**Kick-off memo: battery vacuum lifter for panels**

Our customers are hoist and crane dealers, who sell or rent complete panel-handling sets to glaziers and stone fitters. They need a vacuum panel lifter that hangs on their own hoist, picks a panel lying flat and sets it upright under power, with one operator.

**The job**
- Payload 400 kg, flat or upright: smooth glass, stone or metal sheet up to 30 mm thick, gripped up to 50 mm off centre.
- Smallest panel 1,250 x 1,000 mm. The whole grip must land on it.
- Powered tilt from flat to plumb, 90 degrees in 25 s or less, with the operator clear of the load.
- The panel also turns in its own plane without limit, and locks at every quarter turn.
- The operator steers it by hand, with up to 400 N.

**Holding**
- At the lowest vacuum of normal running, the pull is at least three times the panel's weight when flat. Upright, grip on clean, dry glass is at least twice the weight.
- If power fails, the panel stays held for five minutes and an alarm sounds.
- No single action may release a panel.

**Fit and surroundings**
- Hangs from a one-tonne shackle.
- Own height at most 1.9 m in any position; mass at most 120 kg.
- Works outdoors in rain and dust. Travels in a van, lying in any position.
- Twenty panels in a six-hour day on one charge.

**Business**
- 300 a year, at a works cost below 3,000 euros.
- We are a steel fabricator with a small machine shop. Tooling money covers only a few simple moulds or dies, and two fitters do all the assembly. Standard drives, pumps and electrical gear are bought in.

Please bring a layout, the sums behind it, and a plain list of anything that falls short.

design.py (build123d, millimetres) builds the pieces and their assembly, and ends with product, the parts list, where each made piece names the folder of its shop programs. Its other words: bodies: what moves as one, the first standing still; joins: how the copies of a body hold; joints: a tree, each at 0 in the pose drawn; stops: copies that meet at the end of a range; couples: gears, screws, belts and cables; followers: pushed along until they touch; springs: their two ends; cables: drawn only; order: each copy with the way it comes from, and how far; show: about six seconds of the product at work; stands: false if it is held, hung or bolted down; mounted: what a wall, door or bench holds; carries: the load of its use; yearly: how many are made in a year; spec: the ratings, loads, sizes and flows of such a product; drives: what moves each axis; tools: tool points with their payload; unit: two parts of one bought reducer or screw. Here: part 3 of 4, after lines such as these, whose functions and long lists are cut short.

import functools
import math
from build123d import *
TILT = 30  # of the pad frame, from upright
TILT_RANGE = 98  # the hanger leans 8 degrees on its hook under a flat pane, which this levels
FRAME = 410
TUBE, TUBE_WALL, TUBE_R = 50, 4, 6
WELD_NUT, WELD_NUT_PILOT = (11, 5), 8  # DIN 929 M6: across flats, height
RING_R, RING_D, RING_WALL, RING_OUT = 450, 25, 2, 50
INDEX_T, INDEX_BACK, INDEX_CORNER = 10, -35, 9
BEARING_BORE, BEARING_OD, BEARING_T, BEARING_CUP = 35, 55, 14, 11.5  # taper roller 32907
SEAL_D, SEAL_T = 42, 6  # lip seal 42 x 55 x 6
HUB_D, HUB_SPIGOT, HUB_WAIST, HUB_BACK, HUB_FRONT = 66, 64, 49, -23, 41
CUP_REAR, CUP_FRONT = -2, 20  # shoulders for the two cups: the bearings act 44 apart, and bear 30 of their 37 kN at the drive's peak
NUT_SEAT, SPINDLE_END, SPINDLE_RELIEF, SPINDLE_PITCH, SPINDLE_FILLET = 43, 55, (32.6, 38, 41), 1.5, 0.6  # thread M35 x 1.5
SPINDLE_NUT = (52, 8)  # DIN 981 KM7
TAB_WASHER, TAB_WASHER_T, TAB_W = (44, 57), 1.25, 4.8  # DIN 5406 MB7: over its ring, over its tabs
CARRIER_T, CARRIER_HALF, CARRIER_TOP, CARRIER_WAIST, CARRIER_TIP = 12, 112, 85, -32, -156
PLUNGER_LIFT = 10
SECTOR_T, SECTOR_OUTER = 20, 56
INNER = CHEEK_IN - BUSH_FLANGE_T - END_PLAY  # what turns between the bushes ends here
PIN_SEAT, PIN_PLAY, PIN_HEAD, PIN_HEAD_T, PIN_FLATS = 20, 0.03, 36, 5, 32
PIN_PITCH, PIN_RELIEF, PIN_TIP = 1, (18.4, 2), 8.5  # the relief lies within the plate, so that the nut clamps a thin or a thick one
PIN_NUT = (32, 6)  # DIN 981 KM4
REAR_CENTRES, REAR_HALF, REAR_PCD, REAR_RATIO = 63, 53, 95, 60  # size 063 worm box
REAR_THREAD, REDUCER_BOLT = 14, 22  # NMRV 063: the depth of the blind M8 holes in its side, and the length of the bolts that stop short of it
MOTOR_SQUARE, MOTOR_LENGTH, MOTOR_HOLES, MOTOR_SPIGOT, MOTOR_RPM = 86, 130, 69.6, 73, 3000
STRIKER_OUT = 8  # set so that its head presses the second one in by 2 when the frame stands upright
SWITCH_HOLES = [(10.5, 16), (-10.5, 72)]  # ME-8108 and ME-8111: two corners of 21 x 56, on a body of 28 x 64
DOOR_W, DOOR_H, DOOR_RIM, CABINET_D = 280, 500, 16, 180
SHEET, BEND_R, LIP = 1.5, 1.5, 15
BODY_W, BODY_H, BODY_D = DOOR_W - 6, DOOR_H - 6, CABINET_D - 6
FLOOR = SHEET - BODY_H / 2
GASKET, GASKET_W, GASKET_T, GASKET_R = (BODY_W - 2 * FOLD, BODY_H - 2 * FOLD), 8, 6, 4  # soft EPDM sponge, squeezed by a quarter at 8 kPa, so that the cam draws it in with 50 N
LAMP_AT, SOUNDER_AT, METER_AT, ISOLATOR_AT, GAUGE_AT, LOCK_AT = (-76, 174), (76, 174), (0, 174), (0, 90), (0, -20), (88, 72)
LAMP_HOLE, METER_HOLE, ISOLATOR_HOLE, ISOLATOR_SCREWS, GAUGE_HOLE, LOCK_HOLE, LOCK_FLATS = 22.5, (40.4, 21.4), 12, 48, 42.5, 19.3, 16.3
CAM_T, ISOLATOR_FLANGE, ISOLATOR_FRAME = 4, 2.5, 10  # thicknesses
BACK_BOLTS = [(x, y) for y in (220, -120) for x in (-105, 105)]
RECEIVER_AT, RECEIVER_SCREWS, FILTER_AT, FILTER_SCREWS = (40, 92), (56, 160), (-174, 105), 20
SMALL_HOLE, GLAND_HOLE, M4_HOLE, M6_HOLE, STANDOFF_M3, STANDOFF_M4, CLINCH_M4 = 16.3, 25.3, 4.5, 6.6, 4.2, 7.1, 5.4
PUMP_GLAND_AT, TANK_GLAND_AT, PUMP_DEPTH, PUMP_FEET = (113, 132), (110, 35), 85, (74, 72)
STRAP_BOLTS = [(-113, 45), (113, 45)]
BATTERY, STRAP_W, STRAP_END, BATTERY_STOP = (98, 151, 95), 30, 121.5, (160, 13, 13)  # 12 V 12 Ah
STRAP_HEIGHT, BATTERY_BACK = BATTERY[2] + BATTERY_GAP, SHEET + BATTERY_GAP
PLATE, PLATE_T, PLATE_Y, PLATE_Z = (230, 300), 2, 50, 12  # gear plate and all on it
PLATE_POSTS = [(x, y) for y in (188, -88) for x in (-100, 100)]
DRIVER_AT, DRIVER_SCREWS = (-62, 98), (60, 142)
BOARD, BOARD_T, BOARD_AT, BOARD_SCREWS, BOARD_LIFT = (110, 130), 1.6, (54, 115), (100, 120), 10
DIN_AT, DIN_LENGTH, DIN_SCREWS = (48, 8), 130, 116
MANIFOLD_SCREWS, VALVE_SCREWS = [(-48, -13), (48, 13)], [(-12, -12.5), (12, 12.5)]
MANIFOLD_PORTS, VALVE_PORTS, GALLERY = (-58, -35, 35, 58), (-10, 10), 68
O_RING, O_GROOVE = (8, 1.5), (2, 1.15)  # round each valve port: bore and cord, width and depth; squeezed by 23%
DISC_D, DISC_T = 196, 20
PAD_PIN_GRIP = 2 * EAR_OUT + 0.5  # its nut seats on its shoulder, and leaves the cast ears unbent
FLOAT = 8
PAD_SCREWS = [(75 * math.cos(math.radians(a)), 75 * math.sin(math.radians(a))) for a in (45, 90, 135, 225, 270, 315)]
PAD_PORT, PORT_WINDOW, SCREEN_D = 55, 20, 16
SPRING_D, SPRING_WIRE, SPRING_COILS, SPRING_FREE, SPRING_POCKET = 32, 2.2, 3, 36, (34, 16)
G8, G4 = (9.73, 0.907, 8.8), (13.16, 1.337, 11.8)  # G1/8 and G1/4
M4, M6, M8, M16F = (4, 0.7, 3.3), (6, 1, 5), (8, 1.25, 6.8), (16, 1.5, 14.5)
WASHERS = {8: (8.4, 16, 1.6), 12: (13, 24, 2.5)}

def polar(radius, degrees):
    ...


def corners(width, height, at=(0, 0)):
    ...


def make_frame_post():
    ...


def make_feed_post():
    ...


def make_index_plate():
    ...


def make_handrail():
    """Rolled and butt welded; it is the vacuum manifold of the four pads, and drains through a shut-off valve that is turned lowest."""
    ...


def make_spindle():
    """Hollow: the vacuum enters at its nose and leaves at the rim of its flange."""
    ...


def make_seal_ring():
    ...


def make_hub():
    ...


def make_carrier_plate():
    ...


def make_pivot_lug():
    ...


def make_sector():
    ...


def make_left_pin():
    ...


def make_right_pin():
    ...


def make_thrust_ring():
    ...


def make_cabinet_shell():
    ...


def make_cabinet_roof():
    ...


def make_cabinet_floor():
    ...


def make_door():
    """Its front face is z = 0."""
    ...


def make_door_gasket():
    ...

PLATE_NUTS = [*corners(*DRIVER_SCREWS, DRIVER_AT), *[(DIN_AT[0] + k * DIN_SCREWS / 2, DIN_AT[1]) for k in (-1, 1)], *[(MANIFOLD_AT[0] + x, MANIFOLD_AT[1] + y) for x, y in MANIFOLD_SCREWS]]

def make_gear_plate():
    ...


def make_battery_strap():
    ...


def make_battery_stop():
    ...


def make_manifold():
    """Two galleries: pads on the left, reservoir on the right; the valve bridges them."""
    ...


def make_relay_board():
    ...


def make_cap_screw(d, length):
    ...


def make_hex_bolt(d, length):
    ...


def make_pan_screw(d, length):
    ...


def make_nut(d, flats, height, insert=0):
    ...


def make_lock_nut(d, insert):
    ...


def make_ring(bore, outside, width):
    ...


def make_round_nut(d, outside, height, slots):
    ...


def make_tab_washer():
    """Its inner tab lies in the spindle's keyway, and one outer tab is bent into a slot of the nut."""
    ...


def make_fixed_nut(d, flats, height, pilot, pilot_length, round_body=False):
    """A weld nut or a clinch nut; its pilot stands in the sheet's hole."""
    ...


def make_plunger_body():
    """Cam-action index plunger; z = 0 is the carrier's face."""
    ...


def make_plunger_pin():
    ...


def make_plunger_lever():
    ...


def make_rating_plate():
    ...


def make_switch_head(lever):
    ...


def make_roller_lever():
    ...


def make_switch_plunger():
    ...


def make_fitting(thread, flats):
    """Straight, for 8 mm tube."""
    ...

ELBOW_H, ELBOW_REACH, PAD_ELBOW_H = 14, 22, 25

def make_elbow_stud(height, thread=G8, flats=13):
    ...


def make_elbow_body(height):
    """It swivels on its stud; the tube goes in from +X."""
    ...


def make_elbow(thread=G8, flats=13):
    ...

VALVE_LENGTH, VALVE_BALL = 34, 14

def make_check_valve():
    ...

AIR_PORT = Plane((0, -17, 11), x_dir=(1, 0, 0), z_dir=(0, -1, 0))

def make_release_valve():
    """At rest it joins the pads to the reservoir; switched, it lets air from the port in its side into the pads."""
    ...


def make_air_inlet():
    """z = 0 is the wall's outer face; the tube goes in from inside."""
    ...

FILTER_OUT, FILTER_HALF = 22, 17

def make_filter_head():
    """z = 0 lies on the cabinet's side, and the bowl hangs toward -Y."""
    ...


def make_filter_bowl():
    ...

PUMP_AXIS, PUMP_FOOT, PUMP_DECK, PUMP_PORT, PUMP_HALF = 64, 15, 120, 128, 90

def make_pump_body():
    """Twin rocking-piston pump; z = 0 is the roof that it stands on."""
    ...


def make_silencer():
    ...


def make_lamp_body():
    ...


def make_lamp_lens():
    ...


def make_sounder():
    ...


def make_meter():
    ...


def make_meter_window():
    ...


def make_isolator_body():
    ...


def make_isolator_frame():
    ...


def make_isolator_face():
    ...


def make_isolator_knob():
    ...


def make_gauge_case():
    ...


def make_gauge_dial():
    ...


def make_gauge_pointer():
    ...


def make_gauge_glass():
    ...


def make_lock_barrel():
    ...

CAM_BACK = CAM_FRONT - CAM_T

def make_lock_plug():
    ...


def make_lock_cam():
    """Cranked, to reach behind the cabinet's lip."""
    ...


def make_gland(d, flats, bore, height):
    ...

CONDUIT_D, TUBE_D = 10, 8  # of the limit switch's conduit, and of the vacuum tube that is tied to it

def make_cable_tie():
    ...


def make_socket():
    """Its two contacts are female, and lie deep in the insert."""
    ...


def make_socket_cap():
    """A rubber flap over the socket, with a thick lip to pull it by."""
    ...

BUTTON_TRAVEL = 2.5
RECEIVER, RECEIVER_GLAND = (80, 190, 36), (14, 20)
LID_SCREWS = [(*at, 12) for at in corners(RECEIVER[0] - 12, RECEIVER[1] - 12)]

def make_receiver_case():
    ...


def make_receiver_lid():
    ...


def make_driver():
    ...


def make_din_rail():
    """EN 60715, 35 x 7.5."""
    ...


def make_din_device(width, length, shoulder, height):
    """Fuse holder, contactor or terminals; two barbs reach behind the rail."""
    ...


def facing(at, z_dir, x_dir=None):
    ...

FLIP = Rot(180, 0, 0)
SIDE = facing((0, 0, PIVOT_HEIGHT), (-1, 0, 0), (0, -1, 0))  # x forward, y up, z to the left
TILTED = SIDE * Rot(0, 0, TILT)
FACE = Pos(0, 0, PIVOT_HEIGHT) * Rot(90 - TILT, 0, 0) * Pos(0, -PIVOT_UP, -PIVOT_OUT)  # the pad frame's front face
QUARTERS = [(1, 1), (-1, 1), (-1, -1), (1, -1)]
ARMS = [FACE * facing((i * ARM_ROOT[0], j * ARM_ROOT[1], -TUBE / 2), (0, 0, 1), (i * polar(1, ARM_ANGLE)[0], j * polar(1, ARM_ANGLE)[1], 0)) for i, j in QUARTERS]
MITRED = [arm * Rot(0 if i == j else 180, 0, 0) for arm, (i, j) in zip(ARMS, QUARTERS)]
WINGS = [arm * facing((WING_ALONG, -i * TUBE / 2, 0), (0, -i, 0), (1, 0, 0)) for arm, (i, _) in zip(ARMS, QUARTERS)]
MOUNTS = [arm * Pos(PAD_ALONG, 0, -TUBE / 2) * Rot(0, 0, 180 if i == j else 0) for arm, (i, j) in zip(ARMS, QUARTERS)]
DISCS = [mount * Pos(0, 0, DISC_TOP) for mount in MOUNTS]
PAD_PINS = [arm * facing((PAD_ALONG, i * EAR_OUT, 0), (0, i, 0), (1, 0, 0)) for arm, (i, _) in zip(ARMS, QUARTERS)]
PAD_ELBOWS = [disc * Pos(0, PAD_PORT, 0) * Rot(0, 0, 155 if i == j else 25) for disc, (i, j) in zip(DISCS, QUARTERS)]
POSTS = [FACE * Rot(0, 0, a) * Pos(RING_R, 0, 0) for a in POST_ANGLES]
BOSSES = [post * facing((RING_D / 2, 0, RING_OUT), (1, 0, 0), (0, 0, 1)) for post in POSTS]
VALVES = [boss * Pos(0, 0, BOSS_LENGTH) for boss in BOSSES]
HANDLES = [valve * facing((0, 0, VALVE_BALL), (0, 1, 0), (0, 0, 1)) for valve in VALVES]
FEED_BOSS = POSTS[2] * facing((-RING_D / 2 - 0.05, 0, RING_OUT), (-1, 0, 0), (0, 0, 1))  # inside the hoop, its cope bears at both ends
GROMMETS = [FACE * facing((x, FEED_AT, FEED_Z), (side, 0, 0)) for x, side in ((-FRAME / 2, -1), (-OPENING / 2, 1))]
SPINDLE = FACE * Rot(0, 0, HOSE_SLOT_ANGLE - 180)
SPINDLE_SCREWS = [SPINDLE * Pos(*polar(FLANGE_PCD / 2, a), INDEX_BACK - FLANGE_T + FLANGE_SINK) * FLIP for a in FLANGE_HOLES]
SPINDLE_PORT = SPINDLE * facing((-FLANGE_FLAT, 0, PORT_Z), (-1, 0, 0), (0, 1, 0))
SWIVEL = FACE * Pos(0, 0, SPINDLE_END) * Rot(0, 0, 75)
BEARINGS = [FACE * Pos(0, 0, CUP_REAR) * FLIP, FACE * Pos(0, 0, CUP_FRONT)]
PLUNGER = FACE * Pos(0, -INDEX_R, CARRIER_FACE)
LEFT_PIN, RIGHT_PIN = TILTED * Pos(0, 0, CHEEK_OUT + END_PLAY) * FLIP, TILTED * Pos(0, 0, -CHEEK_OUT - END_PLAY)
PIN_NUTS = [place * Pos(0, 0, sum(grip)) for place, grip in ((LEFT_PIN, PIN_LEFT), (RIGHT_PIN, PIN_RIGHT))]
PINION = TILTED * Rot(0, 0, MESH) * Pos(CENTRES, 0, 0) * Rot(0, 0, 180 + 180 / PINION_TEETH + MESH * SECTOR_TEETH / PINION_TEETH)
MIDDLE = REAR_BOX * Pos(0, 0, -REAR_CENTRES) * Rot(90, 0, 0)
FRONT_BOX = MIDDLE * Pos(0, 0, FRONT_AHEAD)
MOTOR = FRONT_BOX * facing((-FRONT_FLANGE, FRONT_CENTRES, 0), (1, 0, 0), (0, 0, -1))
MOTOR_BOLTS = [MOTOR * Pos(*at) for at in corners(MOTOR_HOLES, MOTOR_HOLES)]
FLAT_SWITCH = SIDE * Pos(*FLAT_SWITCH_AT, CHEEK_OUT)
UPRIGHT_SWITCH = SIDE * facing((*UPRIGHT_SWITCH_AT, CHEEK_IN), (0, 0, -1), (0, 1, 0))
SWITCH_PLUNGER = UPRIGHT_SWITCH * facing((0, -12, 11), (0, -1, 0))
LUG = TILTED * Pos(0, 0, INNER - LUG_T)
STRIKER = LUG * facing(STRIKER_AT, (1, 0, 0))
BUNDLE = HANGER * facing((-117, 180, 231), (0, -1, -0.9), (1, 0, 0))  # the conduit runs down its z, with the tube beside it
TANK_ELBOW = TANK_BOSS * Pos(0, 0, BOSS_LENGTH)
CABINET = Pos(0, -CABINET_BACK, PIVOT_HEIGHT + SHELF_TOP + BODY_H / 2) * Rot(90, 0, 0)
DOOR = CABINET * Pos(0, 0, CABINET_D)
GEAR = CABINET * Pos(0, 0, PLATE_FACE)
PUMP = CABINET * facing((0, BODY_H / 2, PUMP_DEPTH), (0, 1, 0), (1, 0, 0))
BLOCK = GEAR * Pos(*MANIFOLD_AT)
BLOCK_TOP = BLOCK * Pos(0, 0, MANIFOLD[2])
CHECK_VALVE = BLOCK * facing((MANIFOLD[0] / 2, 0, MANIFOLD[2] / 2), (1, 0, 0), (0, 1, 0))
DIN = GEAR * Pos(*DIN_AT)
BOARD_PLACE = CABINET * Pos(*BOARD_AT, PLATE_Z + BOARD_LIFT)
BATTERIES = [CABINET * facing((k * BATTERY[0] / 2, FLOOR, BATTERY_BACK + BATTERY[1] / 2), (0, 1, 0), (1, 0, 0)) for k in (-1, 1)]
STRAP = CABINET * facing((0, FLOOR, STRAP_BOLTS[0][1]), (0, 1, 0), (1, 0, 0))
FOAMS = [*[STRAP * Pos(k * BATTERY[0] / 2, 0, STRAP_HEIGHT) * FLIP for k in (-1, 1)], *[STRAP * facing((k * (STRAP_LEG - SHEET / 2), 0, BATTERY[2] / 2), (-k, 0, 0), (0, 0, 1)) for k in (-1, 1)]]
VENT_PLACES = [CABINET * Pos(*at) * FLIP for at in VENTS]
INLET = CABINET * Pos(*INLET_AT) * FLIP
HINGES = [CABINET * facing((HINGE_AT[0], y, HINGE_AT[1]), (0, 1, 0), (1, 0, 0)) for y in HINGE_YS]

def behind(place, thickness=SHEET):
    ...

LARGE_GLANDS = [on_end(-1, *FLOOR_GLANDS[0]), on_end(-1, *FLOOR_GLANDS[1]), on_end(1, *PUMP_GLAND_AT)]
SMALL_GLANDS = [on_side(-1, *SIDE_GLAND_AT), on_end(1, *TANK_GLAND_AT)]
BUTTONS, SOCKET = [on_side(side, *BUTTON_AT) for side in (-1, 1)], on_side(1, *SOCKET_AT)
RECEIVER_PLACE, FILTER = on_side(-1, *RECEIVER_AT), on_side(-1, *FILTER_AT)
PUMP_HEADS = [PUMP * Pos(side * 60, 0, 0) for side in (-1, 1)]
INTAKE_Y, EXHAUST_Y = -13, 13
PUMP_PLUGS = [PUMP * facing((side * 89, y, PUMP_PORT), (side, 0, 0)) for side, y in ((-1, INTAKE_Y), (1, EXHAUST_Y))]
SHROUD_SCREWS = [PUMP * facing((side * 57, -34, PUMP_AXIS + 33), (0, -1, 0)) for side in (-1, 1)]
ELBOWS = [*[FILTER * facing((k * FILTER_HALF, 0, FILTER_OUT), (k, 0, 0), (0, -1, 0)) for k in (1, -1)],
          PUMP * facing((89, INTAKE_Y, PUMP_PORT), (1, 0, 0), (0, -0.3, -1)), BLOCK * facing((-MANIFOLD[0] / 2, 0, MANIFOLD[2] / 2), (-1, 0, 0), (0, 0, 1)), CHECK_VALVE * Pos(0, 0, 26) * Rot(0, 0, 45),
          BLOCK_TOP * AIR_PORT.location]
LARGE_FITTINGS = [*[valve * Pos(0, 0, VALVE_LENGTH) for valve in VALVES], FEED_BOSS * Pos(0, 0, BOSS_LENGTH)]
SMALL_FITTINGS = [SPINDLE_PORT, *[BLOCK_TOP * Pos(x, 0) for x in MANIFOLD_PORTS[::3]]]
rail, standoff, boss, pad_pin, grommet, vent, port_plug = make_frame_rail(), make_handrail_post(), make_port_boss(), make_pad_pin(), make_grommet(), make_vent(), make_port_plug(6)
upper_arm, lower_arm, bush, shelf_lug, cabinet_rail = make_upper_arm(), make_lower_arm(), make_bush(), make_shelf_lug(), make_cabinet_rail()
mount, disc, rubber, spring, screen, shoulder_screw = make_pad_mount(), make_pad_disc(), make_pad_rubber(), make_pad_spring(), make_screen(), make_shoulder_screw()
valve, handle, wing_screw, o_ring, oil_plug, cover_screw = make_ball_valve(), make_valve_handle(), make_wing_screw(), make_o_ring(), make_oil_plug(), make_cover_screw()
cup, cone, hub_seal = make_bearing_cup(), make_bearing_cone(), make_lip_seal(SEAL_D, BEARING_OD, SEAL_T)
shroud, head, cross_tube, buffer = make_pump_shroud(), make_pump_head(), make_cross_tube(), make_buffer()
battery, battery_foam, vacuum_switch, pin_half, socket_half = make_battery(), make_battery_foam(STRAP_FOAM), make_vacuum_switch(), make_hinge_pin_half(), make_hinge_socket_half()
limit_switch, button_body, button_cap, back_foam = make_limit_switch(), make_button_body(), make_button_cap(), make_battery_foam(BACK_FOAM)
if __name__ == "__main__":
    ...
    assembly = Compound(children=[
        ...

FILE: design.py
        MOTOR * facing((-MOTOR_SQUARE / 2, 3, -56), (-1, 0, 0), (0, 0, 1)) * make_rating_plate(),  # Motor plate-1
        MOTOR * facing((-16, 53, 19 - MOTOR_LENGTH), (-1, 0, 0)) * cover_screw,  # Hood screw-1
        *[behind(place, 10) * make_cap_screw(6, 30) for place in MOTOR_BOLTS],  # Motor bolt
        *[place * Pos(0, 0, 10) * make_lock_nut(6, 1.8) for place in MOTOR_BOLTS],  # Motor nut
        FLAT_SWITCH * limit_switch,  # Flat limit switch-1
        FLAT_SWITCH * make_switch_head(True),  # Lever head-1
        FLAT_SWITCH * make_roller_lever(),  # Roller lever-1
        UPRIGHT_SWITCH * limit_switch,  # Upright limit switch-1
        UPRIGHT_SWITCH * make_switch_head(False),  # Plunger head-1
        SWITCH_PLUNGER * make_switch_plunger(),  # Switch plunger-1
        *[place * Pos(*at, 22) * make_cap_screw(4, 30) for place in (FLAT_SWITCH, UPRIGHT_SWITCH) for at in SWITCH_HOLES],  # Switch screw

        FACE * Pos(0, 0, HUB_BACK) * make_carrier_plate(),  # Carrier plate-1
        FACE * make_hub(),  # Hub-1
        LUG * make_pivot_lug(),  # Pivot lug-1
        STRIKER * Pos(0, 0, STRIKER_OUT) * make_hex_bolt(6, 20),  # Striker-1
        STRIKER * make_lock_nut(6, 0),  # Striker nut-1
        TILTED * Pos(0, 0, -SECTOR_OUTER) * make_sector(),  # Sector-1
        TILTED * Pos(0, 0, -INNER) * make_thrust_ring(),  # Thrust ring-1
        LEFT_PIN * make_left_pin(),  # Left pin-1
        RIGHT_PIN * make_right_pin(),  # Right pin-1
        *[place * make_round_nut(PIN_SEAT, *PIN_NUT, 4) for place in PIN_NUTS],  # Pin nut
        *[place * cup for place in BEARINGS],  # Bearing cup
        *[place * cone for place in BEARINGS],  # Bearing cone
        *[place * hub_seal for place in (FACE * Pos(0, 0, HUB_BACK + SEAL_T) * FLIP, FACE * Pos(0, 0, HUB_FRONT - SEAL_T))],  # Hub seal
        PLUNGER * make_plunger_body(),  # Plunger body-1
        PLUNGER * make_nut(16, 24, 8),  # Plunger nut-1
        PLUNGER * make_plunger_pin(),  # Plunger pin-1
        PLUNGER * make_plunger_lever(),  # Plunger lever-1

        SPINDLE * make_spindle(),  # Spindle-1
        *[place * make_cap_screw(8, 20) for place in SPINDLE_SCREWS],  # Spindle screw
        FACE * Pos(0, 0, CUP_FRONT + BEARING_T) * make_seal_ring(),  # Seal ring-1
        SPINDLE * Pos(0, 0, NUT_SEAT) * make_tab_washer(),  # Tab washer-1
        SPINDLE * Pos(0, 0, NUT_SEAT + TAB_WASHER_T) * make_round_nut(BEARING_BORE, *SPINDLE_NUT, 4),  # Spindle nut-1
        FACE * Pos(0, 0, INDEX_BACK) * make_index_plate(),  # Index plate-1
        *[FACE * Pos(0, k * (FRAME - TUBE) / 2, -TUBE / 2) * rail for k in (1, -1)],  # Frame rail
        FACE * Pos((FRAME - TUBE) / 2, 0, -TUBE / 2) * Rot(0, 0, 90) * make_frame_post(),  # Frame post-1
        FACE * Pos((TUBE - FRAME) / 2, 0, -TUBE / 2) * Rot(0, 0, 90) * make_feed_post(),  # Feed post-1
        *[place * grommet for place in GROMMETS],  # Grommet
        *[place * upper_arm for place in MITRED[:2]],  # Upper arm
        *[place * lower_arm for place in MITRED[2:]],  # Lower arm
        *[place * make_fixed_nut(6, *WELD_NUT, WELD_NUT_PILOT - 0.1, 0.6) for place in WINGS],  # Weld nut
        *[place * Pos(0, 0, WELD_NUT[1]) * wing_screw for place in WINGS],  # Wing screw
        *[place * standoff for place in POSTS],  # Handrail post
        FACE * Pos(0, 0, RING_OUT) * make_handrail(),  # Handrail-1
        *[place * boss for place in (*BOSSES, FEED_BOSS)],  # Port boss
        *[place * valve for place in VALVES],  # Ball valve
        *[place * handle for place in HANDLES],  # Valve handle
        *[place * make_fitting(G4, 16) for place in LARGE_FITTINGS],  # Large fitting
        *[place * make_fitting(G8, 14) for place in SMALL_FITTINGS],  # Small fitting
        SWIVEL * make_elbow_stud(ELBOW_H),  # Swivel stud-1
        SWIVEL * make_elbow_body(ELBOW_H),  # Swivel-1
        *[place * make_elbow() for place in ELBOWS],  # Elbow
        TANK_ELBOW * make_elbow(G4, 16),  # Tank elbow-1

        *[place * mount for place in MOUNTS],  # Pad mount
        *[place * pad_pin for place in PAD_PINS],  # Pad pin
        *[behind(place, PAD_PIN_GRIP) * make_ring(*WASHERS[8]) for place in PAD_PINS],  # Pad washer
        *[behind(place, PAD_PIN_GRIP + WASHERS[8][2]) * make_lock_nut(8, 2.4) for place in PAD_PINS],  # Pad nut
        *[place * disc for place in DISCS],  # Pad disc
        *[place * rubber for place in DISCS],  # Pad rubber
        *[place * Pos(0, 0, -SPRING_POCKET[1]) * spring for place in DISCS],  # Pad spring
        *[place * Pos(*at) * shoulder_screw for place in DISCS for at in PAD_SCREWS],  # Shoulder screw
        *[place * Pos(0, PAD_PORT, -DISC_T) * screen for place in DISCS],  # Pad screen
        *[place * make_elbow_stud(PAD_ELBOW_H) for place in PAD_ELBOWS],  # Pad elbow stud
        *[place * Pos(0, 0, PAD_ELBOW_H - ELBOW_H) * make_elbow_body(ELBOW_H) for place in PAD_ELBOWS],  # Pad elbow

        CABINET * make_cabinet_shell(),  # Cabinet shell-1
        CABINET * facing((0, BODY_H / 2, 0), (0, -1, 0), (1, 0, 0)) * make_cabinet_roof(),  # Cabinet roof-1
        CABINET * facing((0, -BODY_H / 2, 0), (0, 1, 0), (-1, 0, 0)) * make_cabinet_floor(),  # Cabinet floor-1
        *[CABINET * Pos(*at, SHEET) * make_ring(*WASHERS[8]) for at in BACK_BOLTS],  # Cabinet washer
        *[CABINET * Pos(*at, SHEET + WASHERS[8][2]) * make_hex_bolt(8, 12) for at in BACK_BOLTS],  # Cabinet bolt
        *[place * vent for place in VENT_PLACES],  # Vent
        INLET * make_air_inlet(),  # Air inlet-1
        *[behind(place) * make_nut(12, 17, 4) for place in (*VENT_PLACES, INLET)],  # Vent nut
        *[place * pin_half for place in HINGES],  # Hinge pin half
        *[place * socket_half for place in HINGES],  # Hinge socket half
        DOOR * make_door(),  # Door-1
        DOOR * Pos(0, 0, -SHEET - GASKET_T) * make_door_gasket(),  # Door gasket-1
        DOOR * Pos(*LAMP_AT) * make_lamp_body(),  # Lamp-1
        DOOR * Pos(*LAMP_AT) * make_lamp_lens(),  # Lamp lens-1
        DOOR * Pos(*SOUNDER_AT) * make_sounder(),  # Sounder-1
        *[behind(DOOR * Pos(*at)) * make_round_nut(22, 29, 5, 4) for at in (LAMP_AT, SOUNDER_AT)],  # Lamp nut
        DOOR * Pos(*METER_AT) * make_meter(),  # Battery meter-1
        DOOR * Pos(*METER_AT, 1.5) * make_meter_window(),  # Meter window-1
        DOOR * Pos(*ISOLATOR_AT) * make_isolator_body(),  # Isolator-1
        DOOR * Pos(*ISOLATOR_AT) * make_isolator_frame(),  # Isolator frame-1
        DOOR * Pos(*ISOLATOR_AT, ISOLATOR_FRAME - 1) * make_isolator_face(),  # Isolator face-1
        DOOR * Pos(*ISOLATOR_AT) * make_isolator_knob(),  # Isolator knob-1
        *[behind(DOOR * Pos(*at), SHEET + ISOLATOR_FLANGE) * make_pan_screw(4, 12) for at in corners(ISOLATOR_SCREWS, ISOLATOR_SCREWS, ISOLATOR_AT)],  # Isolator screw
        DOOR * Pos(*GAUGE_AT) * make_gauge_case(),  # Gauge-1
        DOOR * Pos(*GAUGE_AT, 2) * make_gauge_dial(),  # Gauge dial-1
        DOOR * Pos(*GAUGE_AT, 3) * Rot(0, 0, -45) * make_gauge_pointer(),  # Gauge pointer-1
        DOOR * Pos(*GAUGE_AT, 6) * make_gauge_glass(),  # Gauge glass-1
        behind(DOOR * Pos(*GAUGE_AT)) * make_round_nut(42, 52, 6, 4),  # Gauge nut-1
        DOOR * Pos(*LOCK_AT) * make_lock_barrel(),  # Lock barrel-1
        DOOR * Pos(*LOCK_AT) * make_lock_plug(),  # Lock plug-1
        DOOR * Pos(*LOCK_AT) * make_lock_cam(),  # Lock cam-1
        behind(DOOR * Pos(*LOCK_AT), -CAM_BACK) * make_ring(4.3, 9, 0.8),  # Cam washer-1
        behind(DOOR * Pos(*LOCK_AT), 0.8 - CAM_BACK) * make_pan_screw(4, 8),  # Cam screw-1
        behind(DOOR * Pos(*LOCK_AT)) * make_nut(19, 22, 3),  # Lock nut-1
        *[place * make_gland(25, 30, 18.4, 24) for place in LARGE_GLANDS],  # Large gland
        *[behind(place) * make_nut(25, 30, 5) for place in LARGE_GLANDS],  # Large gland nut
        *[place * make_gland(16, 22, 9.6, 22) for place in SMALL_GLANDS],  # Small gland
        SOCKET * make_socket(),  # Socket-1
        SOCKET * make_socket_cap(),  # Socket cap-1
        *[place * button_body for place in BUTTONS],  # Release button
        *[place * button_cap for place in BUTTONS],  # Button cap
        *[behind(place) * make_nut(16, 20, 4) for place in SMALL_GLANDS],  # Small gland nut
        *[behind(place) * make_nut(16, 19, 3) for place in (*BUTTONS, SOCKET)],  # Socket nut
        RECEIVER_PLACE * make_receiver_case(),  # Receiver-1
        RECEIVER_PLACE * Pos(0, 0, RECEIVER[2]) * make_receiver_lid(),  # Receiver lid-1
        *[RECEIVER_PLACE * Pos(0, 0, RECEIVER[2]) * Pos(*at) * cover_screw for at in LID_SCREWS],  # Lid screw
        FILTER * make_filter_head(),  # Filter head-1
        FILTER * facing((0, -14, FILTER_OUT), (0, -1, 0)) * make_filter_bowl(),  # Filter bowl-1
        *[behind(place) * make_pan_screw(4, 10) for place in (*[RECEIVER_PLACE * Pos(*at) for at in corners(*RECEIVER_SCREWS)], *[FILTER * Pos(k * FILTER_SCREWS / 2, 0) for k in (-1, 1)])],  # Side screw

        PUMP * make_pump_body(),  # Pump-1
        *[PUMP * Rot(0, 0, a) * shroud for a in (0, 180)],  # Pump shroud
        *[place * cover_screw for place in SHROUD_SCREWS],  # Shroud screw
        *[place * head for place in PUMP_HEADS],  # Pump head
        *[PUMP * facing((0, y, PUMP_PORT), (1, 0, 0)) * cross_tube for y in (INTAKE_Y, EXHAUST_Y)],  # Pump tube
        *[place * port_plug for place in PUMP_PLUGS],  # Pump plug
        PUMP * facing((-89, EXHAUST_Y, PUMP_PORT), (-1, 0, 0)) * make_silencer(),  # Silencer-1
        *[PUMP * Pos(*at) * buffer for at in corners(*PUMP_FEET)],  # Pump buffer
        *[behind(PUMP * Pos(*at)) * make_pan_screw(4, 6) for at in corners(*PUMP_FEET)],  # Pump screw

        *[CABINET * Pos(*at) * make_ring(4, STANDOFF_M4, PLATE_Z) for at in PLATE_POSTS],  # Plate standoff
        CABINET * Pos(0, 0, PLATE_Z) * make_gear_plate(),  # Gear plate-1
        *[behind(GEAR * Pos(*at), PLATE_T) * make_fixed_nut(4, 7.9, 2, CLINCH_M4, 0.9, True) for at in PLATE_NUTS],  # Clinch nut
        *[GEAR * Pos(*at) * make_pan_screw(4, 8) for at in PLATE_POSTS],  # Plate screw
        GEAR * Pos(*DRIVER_AT) * make_driver(),  # Motor driver-1
        *[GEAR * Pos(*at, 3) * make_pan_screw(4, 8) for at in corners(*DRIVER_SCREWS, DRIVER_AT)],  # Driver screw
        *[BOARD_PLACE * Pos(*at, -BOARD_LIFT) * make_ring(3, STANDOFF_M3, BOARD_LIFT) for at in corners(*BOARD_SCREWS)],  # Board standoff
        BOARD_PLACE * make_relay_board(),  # Relay board-1
        *[BOARD_PLACE * Pos(*at, BOARD_T) * make_pan_screw(3, 6) for at in corners(*BOARD_SCREWS)],  # Board screw
        DIN * make_din_rail(),  # DIN rail-1
        *[DIN * Pos(k * DIN_SCREWS / 2, 0, 1) * make_pan_screw(4, 6) for k in (-1, 1)],  # Rail screw
        DIN * Pos(-45, 0) * make_din_device(30, 48, 32, 44),  # Terminals-1
        DIN * Pos(-12, 0) * make_din_device(36, 70, 48, 66),  # Contactor-1
        DIN * Pos(33, 0) * make_din_device(54, 76, 45, 62),  # Fuse holder-1
        BLOCK * make_manifold(),  # Manifold-1
        *[BLOCK_TOP * Pos(*at) * make_cap_screw(4, 30) for at in MANIFOLD_SCREWS],  # Manifold screw
        *[BLOCK_TOP * Pos(x, 0, -O_GROOVE[1] / 2) * o_ring for x in VALVE_PORTS],  # Valve seal
        BLOCK_TOP * make_release_valve(),  # Release valve-1
        *[BLOCK_TOP * Pos(*at, 22) * make_cap_screw(4, 30) for at in VALVE_SCREWS],  # Valve screw
        *[BLOCK_TOP * Pos(x, 0) * vacuum_switch for x in MANIFOLD_PORTS[1:3]],  # Vacuum switch
        CHECK_VALVE * make_check_valve(),  # Check valve-1
        CABINET * facing((0, FLOOR, BATTERY_BACK + BATTERY[1]), (0, 1, 0), (-1, 0, 0)) * make_battery_stop(),  # Battery stop-1
        *[place * battery for place in BATTERIES],  # Battery
        STRAP * make_battery_strap(),  # Battery strap-1
        *[place * battery_foam for place in FOAMS],  # Battery foam
        *[CABINET * Pos(k * BATTERY[0] / 2, FLOOR + BATTERY[2] / 2, SHEET) * back_foam for k in (-1, 1)],  # Back foam
        *[CABINET * facing((x, FLOOR + SHEET, z), (0, 1, 0)) * make_hex_bolt(6, 12) for x, z in STRAP_BOLTS],  # Strap bolt
        BUNDLE * Pos(TUBE_D / 2, 0, 36) * make_cable_tie(),  # Cable tie-1
    ])


# ================================================================ the product
def spot(place, *point):
    return [round(v, 3) for v in (place * Pos(*point)).position] if point else [round(v, 3) for v in place.position]


def way(place, x=0, y=0, z=1):
    return [round(v, 6) for v in (place * Pos(x, y, z)).position - place.position]


def copies(name, *numbers):
    return [f"{name}-{n}" for n in numbers]


def every(name, count):
    return copies(name, *range(1, count + 1))


def thread(male, size, start, end):
    """Along z if start and end are numbers."""
    ends = [[0, 0, p] if isinstance(p, (int, float)) else list(p) for p in (start, end)]
    return {"male": male, "d": size[0], "pitch": size[1], "from": ends[0], "to": ends[1]}


def tapped(size, points, top, bottom):
    return [thread(False, size, (*at, top), (*at, bottom)) for at in points]


def made(name, material, finish, **more):
    return {name: {"folder": name.lower().replace(" ", "_"), "material": material, "finish": finish, **more}}


def bought(name, what, material=None, finish=None, grams=None, *threads):
    entry = {"bought": what, "material": material, "finish": finish, "grams": grams, "threads": list(threads)}
    return {name: {key: value for key, value in entry.items() if value}}


YELLOW, GREY, BLUE = "#e3c21a paint", "#d6cdbb paint", "#1f4f96 paint"
S235, S355, C45, DC01, ALU = "mild steel S235", "structural steel S355", "steel C45", "steel DC01", "aluminium 6061-T6"
CHROME_MOLY, GALVANISED = "alloy steel 42CrMo4", "galvanised steel DX51D"
REDUCER = "double worm reducer NMRV 040 + 063, 600 to 1, 230 N m, self-locking, 25 mm hollow output"
TILT_MOTOR = "brushless motor 86BL130, 24 V 250 W, 3000 rpm, 0.8 N m, Hall sensors, keyed 14 mm shaft"
VACUUM_PUMP = "twin rocking-piston vacuum pump 24 V 100 W, 50 l/min, -85 kPa, with silencer"
HUB_BEARING, INDEX_PLUNGER = "taper roller bearing 32907, 35 x 55 x 14", "cam-action index plunger M16 x 1.5, pin 10, travel 10, sprung, with lever"
LEVER_SWITCH, PLUNGER_SWITCH = "limit switch ME-8108, sprung roller lever, 24 V 5 A", "limit switch ME-8111, sprung plunger, 24 V 5 A"
SHUT_OFF, SWIVEL_ELBOW, LONG_ELBOW = "hexagon ball valve G1/4, male to female, black handle", "rotary elbow G1/8 for 8 mm tube, vacuum", "long swivel elbow G1/8 for 8 mm tube, red"
LAMP, METER, HANDLE_SET = "panel lamp 22 mm, green LED, 24 V 0.5 W", "battery meter 24 V, snap-in, 44 x 25", "isolator handle 64 x 64, red on yellow"
GAUGE, LOCK, HINGE = "panel vacuum gauge 52 mm, -1 to 0 bar, for 8 mm tube", "cabinet cam lock 19 x 16, quarter turn", "weld-on lift-off hinge 10 x 50 with flag"
CHARGING_SOCKET, PUSH_BUTTON = "keyed charging socket 16 mm, 2 female contacts, 24 V 5 A, with rubber cap", "sealed push button 16 mm, momentary, sprung, raised, 24 V 3 A"
RADIO, AIR_FILTER = "radio receiver F21, 24 V, 6 momentary relay outputs and stop relay", "vacuum filter and water trap G1/8, 40 micron, clear bowl"
M12_GLAND, M16_GLAND, M25_GLAND, M16_FINE, M19, M22, M35, M42 = (12, 1.5), (16, 1.5), (25, 1.5), (16, 1), (19, 1), (22, 1.5), (BEARING_BORE, SPINDLE_PITCH), (42, 1.5)

PIECES = {
    **made("Mast", S235, YELLOW), **made("Mast cap", S355, YELLOW), **made("Lifting eye", S355, YELLOW), **made("Shelf", S355, YELLOW),
    **made("Shelf lug", S355, YELLOW), **made("Cabinet rail", S235, YELLOW), **made("Left cheek", S355, YELLOW), **made("Right cheek", S355, YELLOW),
    **made("Tank boss", S235, YELLOW), **made("Pinion shaft", CHROME_MOLY, "blackened steel"), **made("Gear guard", DC01, YELLOW),

    **made("Carrier plate", S355, YELLOW), **made("Hub", S355, YELLOW), **made("Pivot lug", S355, YELLOW), **made("Sector", C45, "#a8921c paint"),
    **made("Thrust ring", C45, "blackened steel"), **made("Left pin", CHROME_MOLY, "nickel"), **made("Right pin", CHROME_MOLY, "nickel"),
    **made("Spindle", CHROME_MOLY, YELLOW), **made("Seal ring", C45, "blackened steel"), **made("Index plate", S355, YELLOW),
    **made("Frame rail", S235, YELLOW), **made("Frame post", S235, YELLOW), **made("Upper arm", S235, YELLOW), **made("Lower arm", S235, YELLOW),
    **made("Feed post", S235, YELLOW), **made("Handrail post", S235, YELLOW), **made("Handrail", S235, YELLOW), **made("Port boss", S235, YELLOW),
    **made("Pad mount", "aluminium A356", "aluminium"), **made("Pad disc", ALU, "aluminium"), **made("Pad rubber", "rubber NBR", "black rubber"),
    **made("Pad spring", "stainless steel 304", "stainless steel"),
    **made("Cabinet shell", DC01, GREY), **made("Cabinet roof", DC01, GREY), **made("Cabinet floor", DC01, GREY), **made("Door", DC01, GREY),
    **made("Battery stop", DC01, GREY), **made("Door gasket", "foam", "black foam"),
    **made("Gear plate", GALVANISED, "zinc steel"), **made("Battery strap", GALVANISED, "zinc steel"),
    **made("Manifold", ALU, "aluminium"), **made("Relay board", "FR4", "green"),

    # Reducer bolts, spindle screws, shoulder screws, the pin nuts and the cam screw go in with threadlocker; pipe threads with sealant.
    **bought("Hanger bolt", "ISO4762 M12x40"), **bought("Hanger washer", "ISO7089 M12"), **bought("Hanger nut", "ISO7040 M12"),
    **bought("Reducer bolt", f"ISO4017 M8x{REDUCER_BOLT}"), **bought("Motor bolt", "ISO4762 M6x30"), **bought("Motor nut", "ISO7040 M6"),
    **bought("Switch screw", "ISO4762 M4x30"), **bought("Manifold screw", "ISO4762 M4x30"), **bought("Valve screw", "ISO4762 M4x30"),
    **bought("Spindle screw", "ISO4762 M8x20"), **bought("Plunger nut", "ISO4035 M16x1.5"), **bought("Pad nut", "ISO7040 M8"),
    **bought("Cabinet bolt", "ISO4017 M8x12"), **bought("Strap bolt", "ISO4017 M6x12"), **bought("Isolator screw", "ISO7045 M4x12"),
    **bought("Side screw", "ISO7045 M4x10"), **bought("Guard screw", "ISO7045 M4x10"), **bought("Plate screw", "ISO7045 M4x8"), **bought("Driver screw", "ISO7045 M4x8"),
    **bought("Pump screw", "ISO7045 M4x6"), **bought("Rail screw", "ISO7045 M4x6"), **bought("Board screw", "ISO7045 M3x6"),
    **bought("Plate standoff", "STANDOFF M4x12"), **bought("Board standoff", "STANDOFF M3x10"), **bought("Clinch nut", "CLINCH M4"),
    **bought("Pad washer", "ISO7089 M8"), **bought("Cabinet washer", "ISO7089 M8"), **bought("Striker", "ISO4017 M6x20"), **bought("Striker nut", "ISO4032 M6"), **bought("Valve seal", "ORING 8x1.5"),
    **bought("Pad pin", "headed pin with threaded end, DIN 1445, 10 x 66.5, M8", C45, "zinc steel", 52, thread(True, M8, -PAD_PIN_GRIP, -PAD_PIN_GRIP - 13)),
    **bought("Weld nut", "hexagon weld nut DIN 929 M6", S235, YELLOW, 3, thread(False, M6, -0.6, WELD_NUT[1])),
    **bought("Grommet", "rubber grommet for a 12 hole, 4 wall, 8 bore", "rubber EPDM", "black rubber", 1),
    **bought("Shoulder screw", "shoulder screw 10 x 16, M8, ISO 7379, 12.9", "alloy steel 12.9", "blackened steel", 24, thread(True, M8, -2.8, -13)),
    **bought("Wing screw", "wing screw M6 x 16, DIN 316, zinc steel", "malleable iron and steel 4.6", "zinc steel", 14, thread(True, M6, -16, 0)),
    **bought("Key", "parallel key DIN6885 A 8 x 7 x 50, steel C45", C45, "bright steel", 21),
    **bought("Bush", "dry plain bush with flange, ISO 3547, PTFE lined, 25 x 28 x 11.5", "mild steel strip with sintered bronze and PTFE lining", "tin-plated steel", 15),
    **bought("Pin nut", "slotted nut KM4, DIN 981, M20 x 1, 32 x 6", C45, "blackened steel", 20, thread(False, (PIN_SEAT, PIN_PITCH), 0, PIN_NUT[1])),
    **bought("Spindle nut", "slotted nut KM7, DIN 981, M35 x 1.5, 52 x 8", C45, "blackened steel", 65, thread(False, M35, 0, SPINDLE_NUT[1])),
    **bought("Tab washer", "tab lock washer MB7, DIN 5406, 35 x 57 x 1.25", DC01, "blackened steel", 10),
    **bought("Drain plug", "taper screw plug DIN906 R1/8, steel, hexagon socket 5", S235, "zinc steel", 4, thread(True, G8, 0, -8)),
    **bought("Bearing cup", HUB_BEARING, "bearing steel 100Cr6", "ground steel", 40), **bought("Bearing cone", HUB_BEARING, "bearing steel 100Cr6", "ground steel", 80),
    **bought("Hub seal", "lip seal 42 x 55 x 6", "rubber NBR", "black rubber", 9),
    **bought("Plunger body", INDEX_PLUNGER, "stainless steel 303", "stainless steel", 40, thread(True, M16F, 0.5 - CARRIER_T, 14)),
    **bought("Plunger pin", INDEX_PLUNGER, "stainless steel 420", "stainless steel", 48), **bought("Plunger lever", INDEX_PLUNGER, "PA6", "black plastic", 5),

    **bought("Large worm case", REDUCER, "aluminium A380", BLUE, 2700, *[thread(False, M8, (-REAR_HALF, *polar(REAR_PCD / 2, a)), (REAR_THREAD - REAR_HALF, *polar(REAR_PCD / 2, a))) for a in (45, 135, 225, 315)]),
    **bought("Small worm case", REDUCER, "aluminium A380", BLUE, 1000), **bought("Star flange", REDUCER, "aluminium A380", "bright aluminium", 35),
    **bought("Output wheel", REDUCER, "phosphor bronze", "bronze", 2000), **bought("Middle worm shaft", REDUCER, "case-hardening steel 16MnCr5", "ground steel", 1150),
    **bought("Input worm", REDUCER, "case-hardening steel 16MnCr5", "ground steel", 250), **bought("Reducer seal", "lip seal 30 x 42 x 7", "rubber NBR", "black rubber", 7),
    **bought("Reducer cap", REDUCER, "PP", "black plastic", 7), **bought("Oil plug", REDUCER, S235, "zinc steel", 4), **bought("Circlip", REDUCER, "spring steel", "blackened spring steel", 1),
    **bought("Output bearing", REDUCER, "bearing steel 100Cr6", "ground steel", 245), **bought("Worm bearing", REDUCER, "bearing steel 100Cr6", "ground steel", 105),
    **bought("Wheel bearing", REDUCER, "bearing steel 100Cr6", "ground steel", 115), **bought("Input bearing", REDUCER, "bearing steel 100Cr6", "ground steel", 80),
    **bought("Thrust bearing", REDUCER, "bearing steel 100Cr6", "ground steel", 65),
    **bought("Motor case", TILT_MOTOR, ALU, "black paint", 950), **bought("Motor stator", TILT_MOTOR, "electrical steel M400-50A", "copper", 1400),
    **bought("Motor rotor", TILT_MOTOR, C45, "ground steel", 850), **bought("Motor plate", TILT_MOTOR, ALU, "white paint", 2), **bought("Hood screw", TILT_MOTOR, S235, "zinc steel", 0.6),
    **bought("Flat limit switch", LEVER_SWITCH, "PA6-GF30", "#22304f plastic", 80), **bought("Lever head", LEVER_SWITCH, "aluminium A380", "aluminium", 30), **bought("Roller lever", LEVER_SWITCH, DC01, "blackened steel", 30),
    **bought("Upright limit switch", PLUNGER_SWITCH, "PA6-GF30", "#22304f plastic", 80), **bought("Plunger head", PLUNGER_SWITCH, "aluminium A380", "aluminium", 30),
    **bought("Switch plunger", PLUNGER_SWITCH, "stainless steel 303", "stainless steel", 9),

    **bought("Ball valve", SHUT_OFF, "brass", "nickel", 50, thread(True, G4, 0, -9), thread(False, G4, VALVE_LENGTH, VALVE_LENGTH - 9)), **bought("Valve handle", SHUT_OFF, "PA6", "black plastic", 6),
    **bought("Large fitting", "straight tube fitting G1/4 for 8 mm tube", "brass", "nickel", 20, thread(True, G4, 0, -6)),
    **bought("Small fitting", "straight tube fitting G1/8 for 8 mm tube", "brass", "nickel", 15, thread(True, G8, 0, -6)),
    **bought("Swivel stud", SWIVEL_ELBOW, "brass", "nickel", 8, thread(True, G8, 0, -6)), **bought("Swivel", SWIVEL_ELBOW, "brass", "nickel", 18),
    **bought("Elbow", "tube elbow G1/8 for 8 mm tube", "brass", "nickel", 25, thread(True, G8, 0, -6)),
    **bought("Tank elbow", "tube elbow G1/4 for 8 mm tube", "brass", "nickel", 30, thread(True, G4, 0, -6)),
    **bought("Pad elbow stud", LONG_ELBOW, "brass", "nickel", 12, thread(True, G8, 0, -6)), **bought("Pad elbow", LONG_ELBOW, "PBT-GF30", "#c8201c plastic", 6),
    **bought("Pad screen", "mesh screen 16 mm", "stainless steel 304", "stainless steel", 1),
    **bought("Check valve", "check valve G1/8, male to female, vacuum", "brass", "nickel", 25, thread(True, G8, 0, -6), thread(False, G8, 26, 18)),
    **bought("Vacuum switch", "adjustable vacuum switch G1/8, -20 to -90 kPa, changeover contact, 24 V 2 A", "brass", "brass", 70, thread(True, G8, 0, -6)),
    **bought("Release valve", "3/2 vacuum solenoid valve for a sub-base, normally open, air port G1/8, 24 V 6 W", ALU, "black paint", 190, thread(False, G8, AIR_PORT.origin, AIR_PORT.offset(-8).origin)),
    **bought("Air inlet", "bulkhead inlet filter M12 x 1.5 for 8 mm tube, sintered bronze, 40 micron", "brass", "brass", 20, thread(True, M12_GLAND, 0, -18)),
    **bought("Filter head", AIR_FILTER, "aluminium A380", "#e6e2d6 paint", 70, *tapped(M4, [(k * FILTER_SCREWS / 2, 0) for k in (-1, 1)], 0, 10),
             *[thread(False, G8, (k * FILTER_HALF, 0, FILTER_OUT), (k * (FILTER_HALF - 8), 0, FILTER_OUT)) for k in (-1, 1)]), **bought("Filter bowl", AIR_FILTER, "PC", "clear", 12),
    **bought("Pump", VACUUM_PUMP, "aluminium A380", "bright aluminium", 2700, *tapped(M4, corners(*PUMP_FEET), PUMP_FOOT, PUMP_FOOT + 12)),
    **bought("Pump shroud", VACUUM_PUMP, "PA6-GF30", "black plastic", 90), **bought("Pump tube", VACUUM_PUMP, ALU, "bright aluminium", 15),
    **bought("Pump head", VACUUM_PUMP, "aluminium A380", "#2b2a2a paint", 130, thread(False, G8, (29, INTAKE_Y, PUMP_PORT), (21, INTAKE_Y, PUMP_PORT))),
    **bought("Silencer", VACUUM_PUMP, "PA6", "#77726c plastic", 25), **bought("Pump plug", VACUUM_PUMP, "brass", "nickel", 3), **bought("Shroud screw", VACUUM_PUMP, S235, "zinc steel", 0.6),
    **bought("Pump buffer", "rubber mount 15 x 15, M4 stud and M4 hole", "rubber NR", "black rubber", 8, thread(True, M4, PUMP_FOOT, PUMP_FOOT + 10), thread(False, M4, 0, 6)),

    **bought("Hinge pin half", HINGE, S235, GREY, 30), **bought("Hinge socket half", HINGE, S235, GREY, 12),
    **bought("Lamp", LAMP, "PA6", "black plastic", 14, thread(True, M22, 0, -27)), **bought("Lamp lens", LAMP, "PC", "#2fd184 plastic", 4),
    **bought("Sounder", "flashing panel buzzer 22 mm, red, 6 to 28 V, 0.5 W at 24 V", "PC", "#7c1218 plastic", 20, thread(True, M22, 0, -27)),
    **bought("Lamp nut", "slotted panel nut M22 x 1.5", "PA6", "black plastic", 2, thread(False, M22, 0, 5)),
    **bought("Battery meter", METER, "ABS", "#27413a plastic", 14), **bought("Meter window", METER, "PC", "#5fb43a plastic", 1),
    **bought("Isolator", "rotary isolator, 2 poles, 24 V 32 A, door mounting", "PA6 V0", "black plastic", 130),
    **bought("Isolator frame", HANDLE_SET, "PA6", "black plastic", 25, *tapped(M4, corners(ISOLATOR_SCREWS, ISOLATOR_SCREWS), 0, ISOLATOR_FRAME - 1)),
    **bought("Isolator face", HANDLE_SET, "PC", "#e2b714 plastic", 4), **bought("Isolator knob", HANDLE_SET, "PA6", "#c0281e plastic", 18),
    **bought("Gauge", GAUGE, DC01, "black paint", 80, thread(True, M42, 0, -20)), **bought("Gauge dial", GAUGE, ALU, "white paint", 3), **bought("Gauge pointer", GAUGE, ALU, "black paint", 0.2),
    **bought("Gauge glass", GAUGE, "PC", "clear", 2),
    **bought("Gauge nut", "slotted panel nut M42 x 1.5", "PA6", "black plastic", 5, thread(False, M42, 0, 6)),
    **bought("Lock barrel", LOCK, "zinc", "chrome", 18, thread(True, M19, 0, -16)), **bought("Lock plug", LOCK, "zinc", "chrome", 16, thread(False, M4, CAM_BACK, CAM_BACK + 8)),
    **bought("Lock cam", "cranked cam 43 x 4 for a 6 mm square", S235, "zinc steel", 30), **bought("Cam washer", "ISO7089 M4"), **bought("Cam screw", "ISO7045 M4x8"),
    **bought("Lock nut", "thin nut M19 x 1, 22 across flats", S235, "zinc steel", 3, thread(False, M19, 0, 3)),
    **bought("Large gland", "nylon gland M25 x 1.5 for conduit to 18 mm", "PA6", "white plastic", 16, thread(True, M25_GLAND, 0, -9)),
    **bought("Large gland nut", "nylon gland nut M25 x 1.5", "PA6", "white plastic", 3, thread(False, M25_GLAND, 0, 5)),
    **bought("Small gland", "nylon gland M16 x 1.5 for cable to 9.5 mm", "PA6", "white plastic", 8, thread(True, M16_GLAND, 0, -9)),
    **bought("Small gland nut", "nylon gland nut M16 x 1.5", "PA6", "white plastic", 1, thread(False, M16_GLAND, 0, 4)),
    **bought("Cable tie", "nylon cable tie, 4.8 wide", "PA6", "black plastic", 1),
    **bought("Vent", "membrane breather vent M12 x 1.5, IP67", "PA6", "black plastic", 2, thread(True, M12_GLAND, 0, -7)),
    **bought("Vent nut", "nylon gland nut M12 x 1.5", "PA6", "black plastic", 1, thread(False, M12_GLAND, 0, 4)),
    **bought("Socket", CHARGING_SOCKET, "PA6", "black plastic", 8, thread(True, M16_FINE, 0, -12)), **bought("Socket cap", CHARGING_SOCKET, "rubber EPDM", "black rubber", 3),
    **bought("Socket nut", "thin nut M16 x 1, 19 across flats", "brass", "nickel", 3, thread(False, M16_FINE, 0, 3)),
    **bought("Release button", PUSH_BUTTON, "stainless steel 303", "stainless steel", 16, thread(True, M16_FINE, 0, -20)), **bought("Button cap", PUSH_BUTTON, "stainless steel 303", "stainless steel", 5),
    **bought("Receiver", RADIO, "PA6-GF30", "black plastic", 450, *tapped(M4, corners(*RECEIVER_SCREWS), 0, 10)), **bought("Receiver lid", RADIO, "PA6-GF30", "#e2532d plastic", 100),
    **bought("Lid screw", RADIO, "stainless steel 304", "stainless steel", 0.6),
    **bought("Battery", "sealed lead-acid battery 12 V 12 Ah, 151 x 98 x 95", "ABS", "#26282b plastic", 3500),
    **bought("Battery foam", "self-adhesive foam pad 70 x 30 x 6", "foam", "black foam", 2), **bought("Back foam", "self-adhesive foam pad 20 x 20 x 6, soft", "foam", "black foam", 0.4),
    **bought("Motor driver", "brushless motor driver 24 V, 15 A, 25 A peak, 151 x 97 x 48", ALU, "black paint", 520),
    **bought("DIN rail", "top-hat rail EN 60715, 35 x 7.5 x 130", DC01, "zinc steel", 42),
    **bought("Terminals", "rail terminal block, 2 x 4 ways, 32 A", "PA6 V0", "grey plastic", 55),
    **bought("Contactor", "rail contactor, 2 poles 32 A, coil 24 V 4 W", "PA6 V0", "light grey plastic", 220),
    **bought("Fuse holder", "rail fuse holder, 3 poles, fuses 10 x 38: 16 A drive, 32 A main and 4 A charger", "PA6 V0", "white plastic", 180),
}

ARM_COPIES = ["Upper arm-1", "Upper arm-2", "Lower arm-1", "Lower arm-2"]
POST_COPIES = ["Frame post-1", "Feed post-1"]
FOUR = (1, 2, 3, 4)


def pad_screws(k):
    return copies("Shoulder screw", *range(6 * k - 5, 6 * k + 1))


BODIES = {
    "hanger": ["Mast-1"],
    "carrier": ["Carrier plate-1", "Hub-1", "Pivot lug-1", "Striker-1", "Striker nut-1", "Sector-1", "Thrust ring-1", "Left pin-1", "Right pin-1", *every("Pin nut", 2), *every("Bearing cup", 2), *every("Hub seal", 2), "Plunger body-1", "Plunger nut-1", "Swivel-1"],
    "frame": ["Index plate-1", "Spindle-1", *every("Spindle screw", 6), "Seal ring-1", "Tab washer-1", "Spindle nut-1", *every("Bearing cone", 2), *every("Frame rail", 2), *POST_COPIES, *ARM_COPIES,
              *every("Grommet", 2), *every("Weld nut", 4), *every("Wing screw", 4), *every("Handrail post", 4), "Handrail-1", *every("Port boss", 5), *every("Ball valve", 4), *every("Large fitting", 5),
              "Small fitting-1", "Swivel stud-1", *every("Pad mount", 4), *every("Pad pin", 4), *every("Pad washer", 4), *every("Pad nut", 4), *every("Pad spring", 4)],
    **{f"pad {k}": [f"Pad disc-{k}", f"Pad rubber-{k}", f"Pad screen-{k}", f"Pad elbow stud-{k}", f"Pad elbow-{k}", *pad_screws(k)] for k in FOUR},
    **{f"valve handle {k}": [f"Valve handle-{k}"] for k in FOUR},
    "index pin": ["Plunger pin-1", "Plunger lever-1"],
    "pinion": ["Pinion shaft-1", "Key-1", "Output wheel-1"],
    "middle shaft": ["Middle worm shaft-1", "Circlip-1"],
    "rotor": ["Motor rotor-1", "Input worm-1"],
    "roller lever": ["Roller lever-1"],
    "switch plunger": ["Switch plunger-1"],
    **{f"button {k}": [f"Button cap-{k}"] for k in (1, 2)},
    "door": ["Door-1", "Door gasket-1", *every("Hinge socket half", 2), "Lamp-1", "Lamp lens-1", "Sounder-1", *every("Lamp nut", 2), "Battery meter-1", "Meter window-1", "Isolator-1", "Isolator frame-1",
             "Isolator face-1", *every("Isolator screw", 4), "Gauge-1", "Gauge dial-1", "Gauge pointer-1", "Gauge glass-1", "Gauge nut-1", "Lock barrel-1", "Lock nut-1"],
    "isolator knob": ["Isolator knob-1"],
    "lock plug": ["Lock plug-1", "Lock cam-1", "Cam washer-1", "Cam screw-1"],
}

# The welds of handrail, bosses, mast, cap and shelf are vacuum tight.
JOINS = [
    *[["Mast-1", other, "weld"] for other in ("Shelf-1", "Mast cap-1", "Lifting eye-1", "Cabinet rail-1", "Cabinet rail-2", "Tank boss-1")], ["Lifting eye-1", "Mast cap-1", "weld"],
    *[[lug, "Shelf-1", "weld"] for lug in every("Shelf lug", 2)],
    *[[bush, cheek, "press"] for bush, cheek in zip(every("Bush", 3), ["Left cheek-1"] * 2 + ["Right cheek-1"])],
    *[[other, "Carrier plate-1", "weld"] for other in ("Hub-1", "Pivot lug-1", "Sector-1")],
    *[[other, "Hub-1", "press"] for other in every("Bearing cup", 2) + every("Hub seal", 2)],
    ["Reducer cap-1", "Large worm case-1", "press"], ["Reducer seal-1", "Small worm case-1", "press"],
    *[[rail, post, "weld"] for rail in every("Frame rail", 2) for post in POST_COPIES],
    *[[tube, "Index plate-1", "weld"] for tube in every("Frame rail", 2) + POST_COPIES],
    *[[arm, f"Frame rail-{1 if j > 0 else 2}", "weld"] for arm, (_, j) in zip(ARM_COPIES, QUARTERS)],
    *[[f"Weld nut-{k}", ARM_COPIES[k - 1], "weld"] for k in FOUR],
    *[[f"Handrail post-{k}", other, "weld"] for k in FOUR for other in (ARM_COPIES[k - 1], "Handrail-1")],
    *[[boss, "Handrail-1", "weld"] for boss in every("Port boss", 5)],
    *[[f"Pad rubber-{k}", f"Pad disc-{k}", "overmould"] for k in FOUR], *[[f"Pad screen-{k}", f"Pad disc-{k}", "glue"] for k in FOUR],
    *[[f"Pad elbow-{k}", f"Pad elbow stud-{k}", "press"] for k in FOUR],
    *[[other, "Cabinet shell-1", "weld"] for other in ("Cabinet roof-1", "Cabinet floor-1", *every("Hinge pin half", 2))],
    *[[half, "Door-1", "weld"] for half in every("Hinge socket half", 2)], ["Door gasket-1", "Door-1", "glue"],
    ["Battery stop-1", "Cabinet floor-1", "weld"], *[[foam, "Battery strap-1", "glue"] for foam in every("Battery foam", 4)], *[[foam, "Cabinet shell-1", "glue"] for foam in every("Back foam", 2)],
    # Meter, lamp and gauge come assembled by their makers, and the pointer turns with the vacuum
    ["Meter window-1", "Battery meter-1", "glue"], ["Lamp lens-1", "Lamp-1", "press"], ["Gauge dial-1", "Gauge-1", "press"], ["Gauge glass-1", "Gauge-1", "press"], ["Gauge pointer-1", "Gauge dial-1", "press"],
    ["Battery meter-1", "Door-1", "snap"],
    *[[standoff, "Cabinet shell-1", "press"] for standoff in every("Plate standoff", 4)], *[[standoff, "Gear plate-1", "press"] for standoff in every("Board standoff", 4) + every("Clinch nut", 8)],
    *[[device, "DIN rail-1", "snap"] for device in ("Terminals-1", "Contactor-1", "Fuse holder-1")],
]


def joint(name, kind, on, moves, place, **more):
    return {"name": name, "type": kind, "on": on, "moves": moves, "at": spot(place), "axis": way(place), **more}


JOINTS = [
    joint("tilt", "hinge", "hanger", "carrier", SIDE, range=[-TILT, TILT_RANGE - TILT]),
    joint("index", "screw", "carrier", "index pin", PLUNGER, range=[0, 180], pitch=2 * PLUNGER_LIFT, holds_by=["Plunger pin-1", "Plunger body-1"]),
    joint("rotate", "hinge", "carrier", "frame", FACE, after={"index": 180}, holds_by=["Plunger pin-1", "Index plate-1"]),
    joint("pinion", "hinge", "hanger", "pinion", PINION),
    joint("middle shaft", "hinge", "hanger", "middle shaft", MIDDLE),
    joint("rotor", "hinge", "hanger", "rotor", MOTOR),
    joint("flat limit", "hinge", "hanger", "roller lever", FLAT_SWITCH, range=[0, 40]),
    joint("upright limit", "slide", "hanger", "switch plunger", SWITCH_PLUNGER, range=[-5.5, 0]),
    *[joint(f"release {k}", "slide", "hanger", f"button {k}", BUTTONS[k - 1], range=[-BUTTON_TRAVEL, 0], holds_by="hand") for k in (1, 2)],
    *[joint(f"float {k}", "slide", "frame", f"pad {k}", DISCS[k - 1], range=[0, FLOAT], holds_by="load") for k in FOUR],
    *[joint(f"shut-off {k}", "hinge", "frame", f"valve handle {k}", HANDLES[k - 1], range=[-90, 0], holds_by=[f"Valve handle-{k}", f"Ball valve-{k}"]) for k in FOUR],
    joint("door", "hinge", "hanger", "door", HINGES[0], range=[-174, 0], after={"lock": 90}, lifts_off=True, holds_by=["Lock cam-1", "Cabinet shell-1"]),
    joint("lock", "hinge", "door", "lock plug", DOOR * Pos(*LOCK_AT), range=[0, 90], holds_by=["Lock plug-1", "Lock barrel-1"]),
    joint("isolator", "hinge", "door", "isolator knob", DOOR * Pos(*ISOLATOR_AT), range=[0, 90], holds_by=["Isolator knob-1", "Isolator frame-1"]),  # its detent is in the switch behind
]


def put(names, place=None, travel=40, side=(0, 0, 1)):
    """One step of assembly; it comes from that side of the place."""
    step = {"put": [names] if isinstance(names, str) else list(names)}
    return step if place is None else {**step, "from": way(place, *side), "travel": travel}


def group(name, *steps):
    return {"group": name, "steps": list(steps)}


def one_by_one(name, places, first=1, travel=30):
    return [put(f"{name}-{first + k}", place, travel) for k, place in enumerate(places)]


def elbow(k):
    return put(f"Elbow-{k}", ELBOWS[k - 1], 12)


def from_inside(names, *moves):
    """In through the cabinet's opening; the moves lead from its place to the opening."""
    return {"put": [names] if isinstance(names, str) else list(names), "path": [*[list(move) for move in moves], [0, -CABINET_D - 20, 0]]}


WORLD, BACK, ALONG = Location(), (0, 0, -1), (1, 0, 0)


def pad_steps(k):
    disc, mount = DISCS[k - 1], MOUNTS[k - 1]
    return [
        group(f"pad {k}", put(f"Pad disc-{k}"), put(f"Pad rubber-{k}", disc, 40, BACK), put(f"Pad screen-{k}", disc, 20, BACK), put(f"Pad spring-{k}", disc), put(f"Pad mount-{k}", disc),
              put(pad_screws(k), disc)),
        put(f"@pad {k}", mount, 80, BACK), put(f"Pad pin-{k}", PAD_PINS[k - 1], 90), *[put(f"{name}-{k}", PAD_PINS[k - 1], 20, BACK) for name in ("Pad washer", "Pad nut")],
        put(f"Wing screw-{k}", WINGS[k - 1], 20),
        put([f"Pad elbow stud-{k}", f"Pad elbow-{k}"], disc, 40), put([f"Ball valve-{k}", f"Valve handle-{k}"], VALVES[k - 1], 20), put(f"Large fitting-{k}", VALVES[k - 1], 15),
    ]


REDUCER_COPIES = ["Large worm case-1", "Small worm case-1", "Star flange-1", "Reducer cap-1", "Output wheel-1", "Middle worm shaft-1", "Circlip-1", "Input worm-1", *every("Oil plug", 2),
                  *every("Output bearing", 2), *every("Worm bearing", 2), *every("Wheel bearing", 2), "Input bearing-1", "Thrust bearing-1"]
ORDER = [
    # Pad frame
    put("Index plate-1"), put("Frame post-1", FACE, 60, ALONG), put("Feed post-1", FACE, 60, (-1, 0, 0)), put("Frame rail-1", FACE, 60, (0, 1, 0)), put("Frame rail-2", FACE, 60, (0, -1, 0)),
    *[put(name, arm, 60, ALONG) for name, arm in zip(ARM_COPIES, ARMS)], *one_by_one("Weld nut", WINGS), put(every("Handrail post", 4), FACE),
    group("handrail", put("Handrail-1"), *one_by_one("Port boss", [*BOSSES, FEED_BOSS])), put("@handrail", FACE),
    group("spindle", put("Spindle-1"), put("Small fitting-1", SPINDLE_PORT, 15)), put("@spindle", FACE, 90, BACK), put(every("Spindle screw", 6), FACE, 30, BACK),
    put("Large fitting-5", FEED_BOSS, 15), *one_by_one("Grommet", GROMMETS, travel=10),
    # Carrier
    group("carrier", put("Carrier plate-1"), put("Hub-1", FACE), put("Pivot lug-1", FACE), put("Sector-1", FACE),
          group("striker", put("Striker-1"), put("Striker nut-1", STRIKER, 20, BACK)), put("@striker", STRIKER, 20),
          put(["Bearing cup-1", "Bearing cone-1"], FACE, 40, BACK), put("Hub seal-1", FACE, 20, BACK), put(["Bearing cup-2", "Bearing cone-2"], FACE, 50), put("Hub seal-2", FACE, 40)),
    put("@carrier", FACE, 80), put("Seal ring-1", FACE), put("Tab washer-1", FACE), put("Spindle nut-1", FACE), put(["Swivel stud-1", "Swivel-1"], FACE, 15),
    group("plunger", put(["Plunger body-1", "Plunger pin-1", "Plunger lever-1"]), put("Plunger nut-1", FACE, 40, BACK)), put("@plunger", FACE),
    # Tilt drive
    group("drive", put("Right cheek-1"), put("Bush-3", SIDE, 20), put(REDUCER_COPIES, SIDE, 40, BACK), put("Reducer seal-1", FRONT_BOX, 20), put(every("Reducer bolt", 4), SIDE, 30),
          group("pinion", put("Pinion shaft-1"), put("Key-1", PINION, 15, ALONG)), put("@pinion", SIDE, 130)),
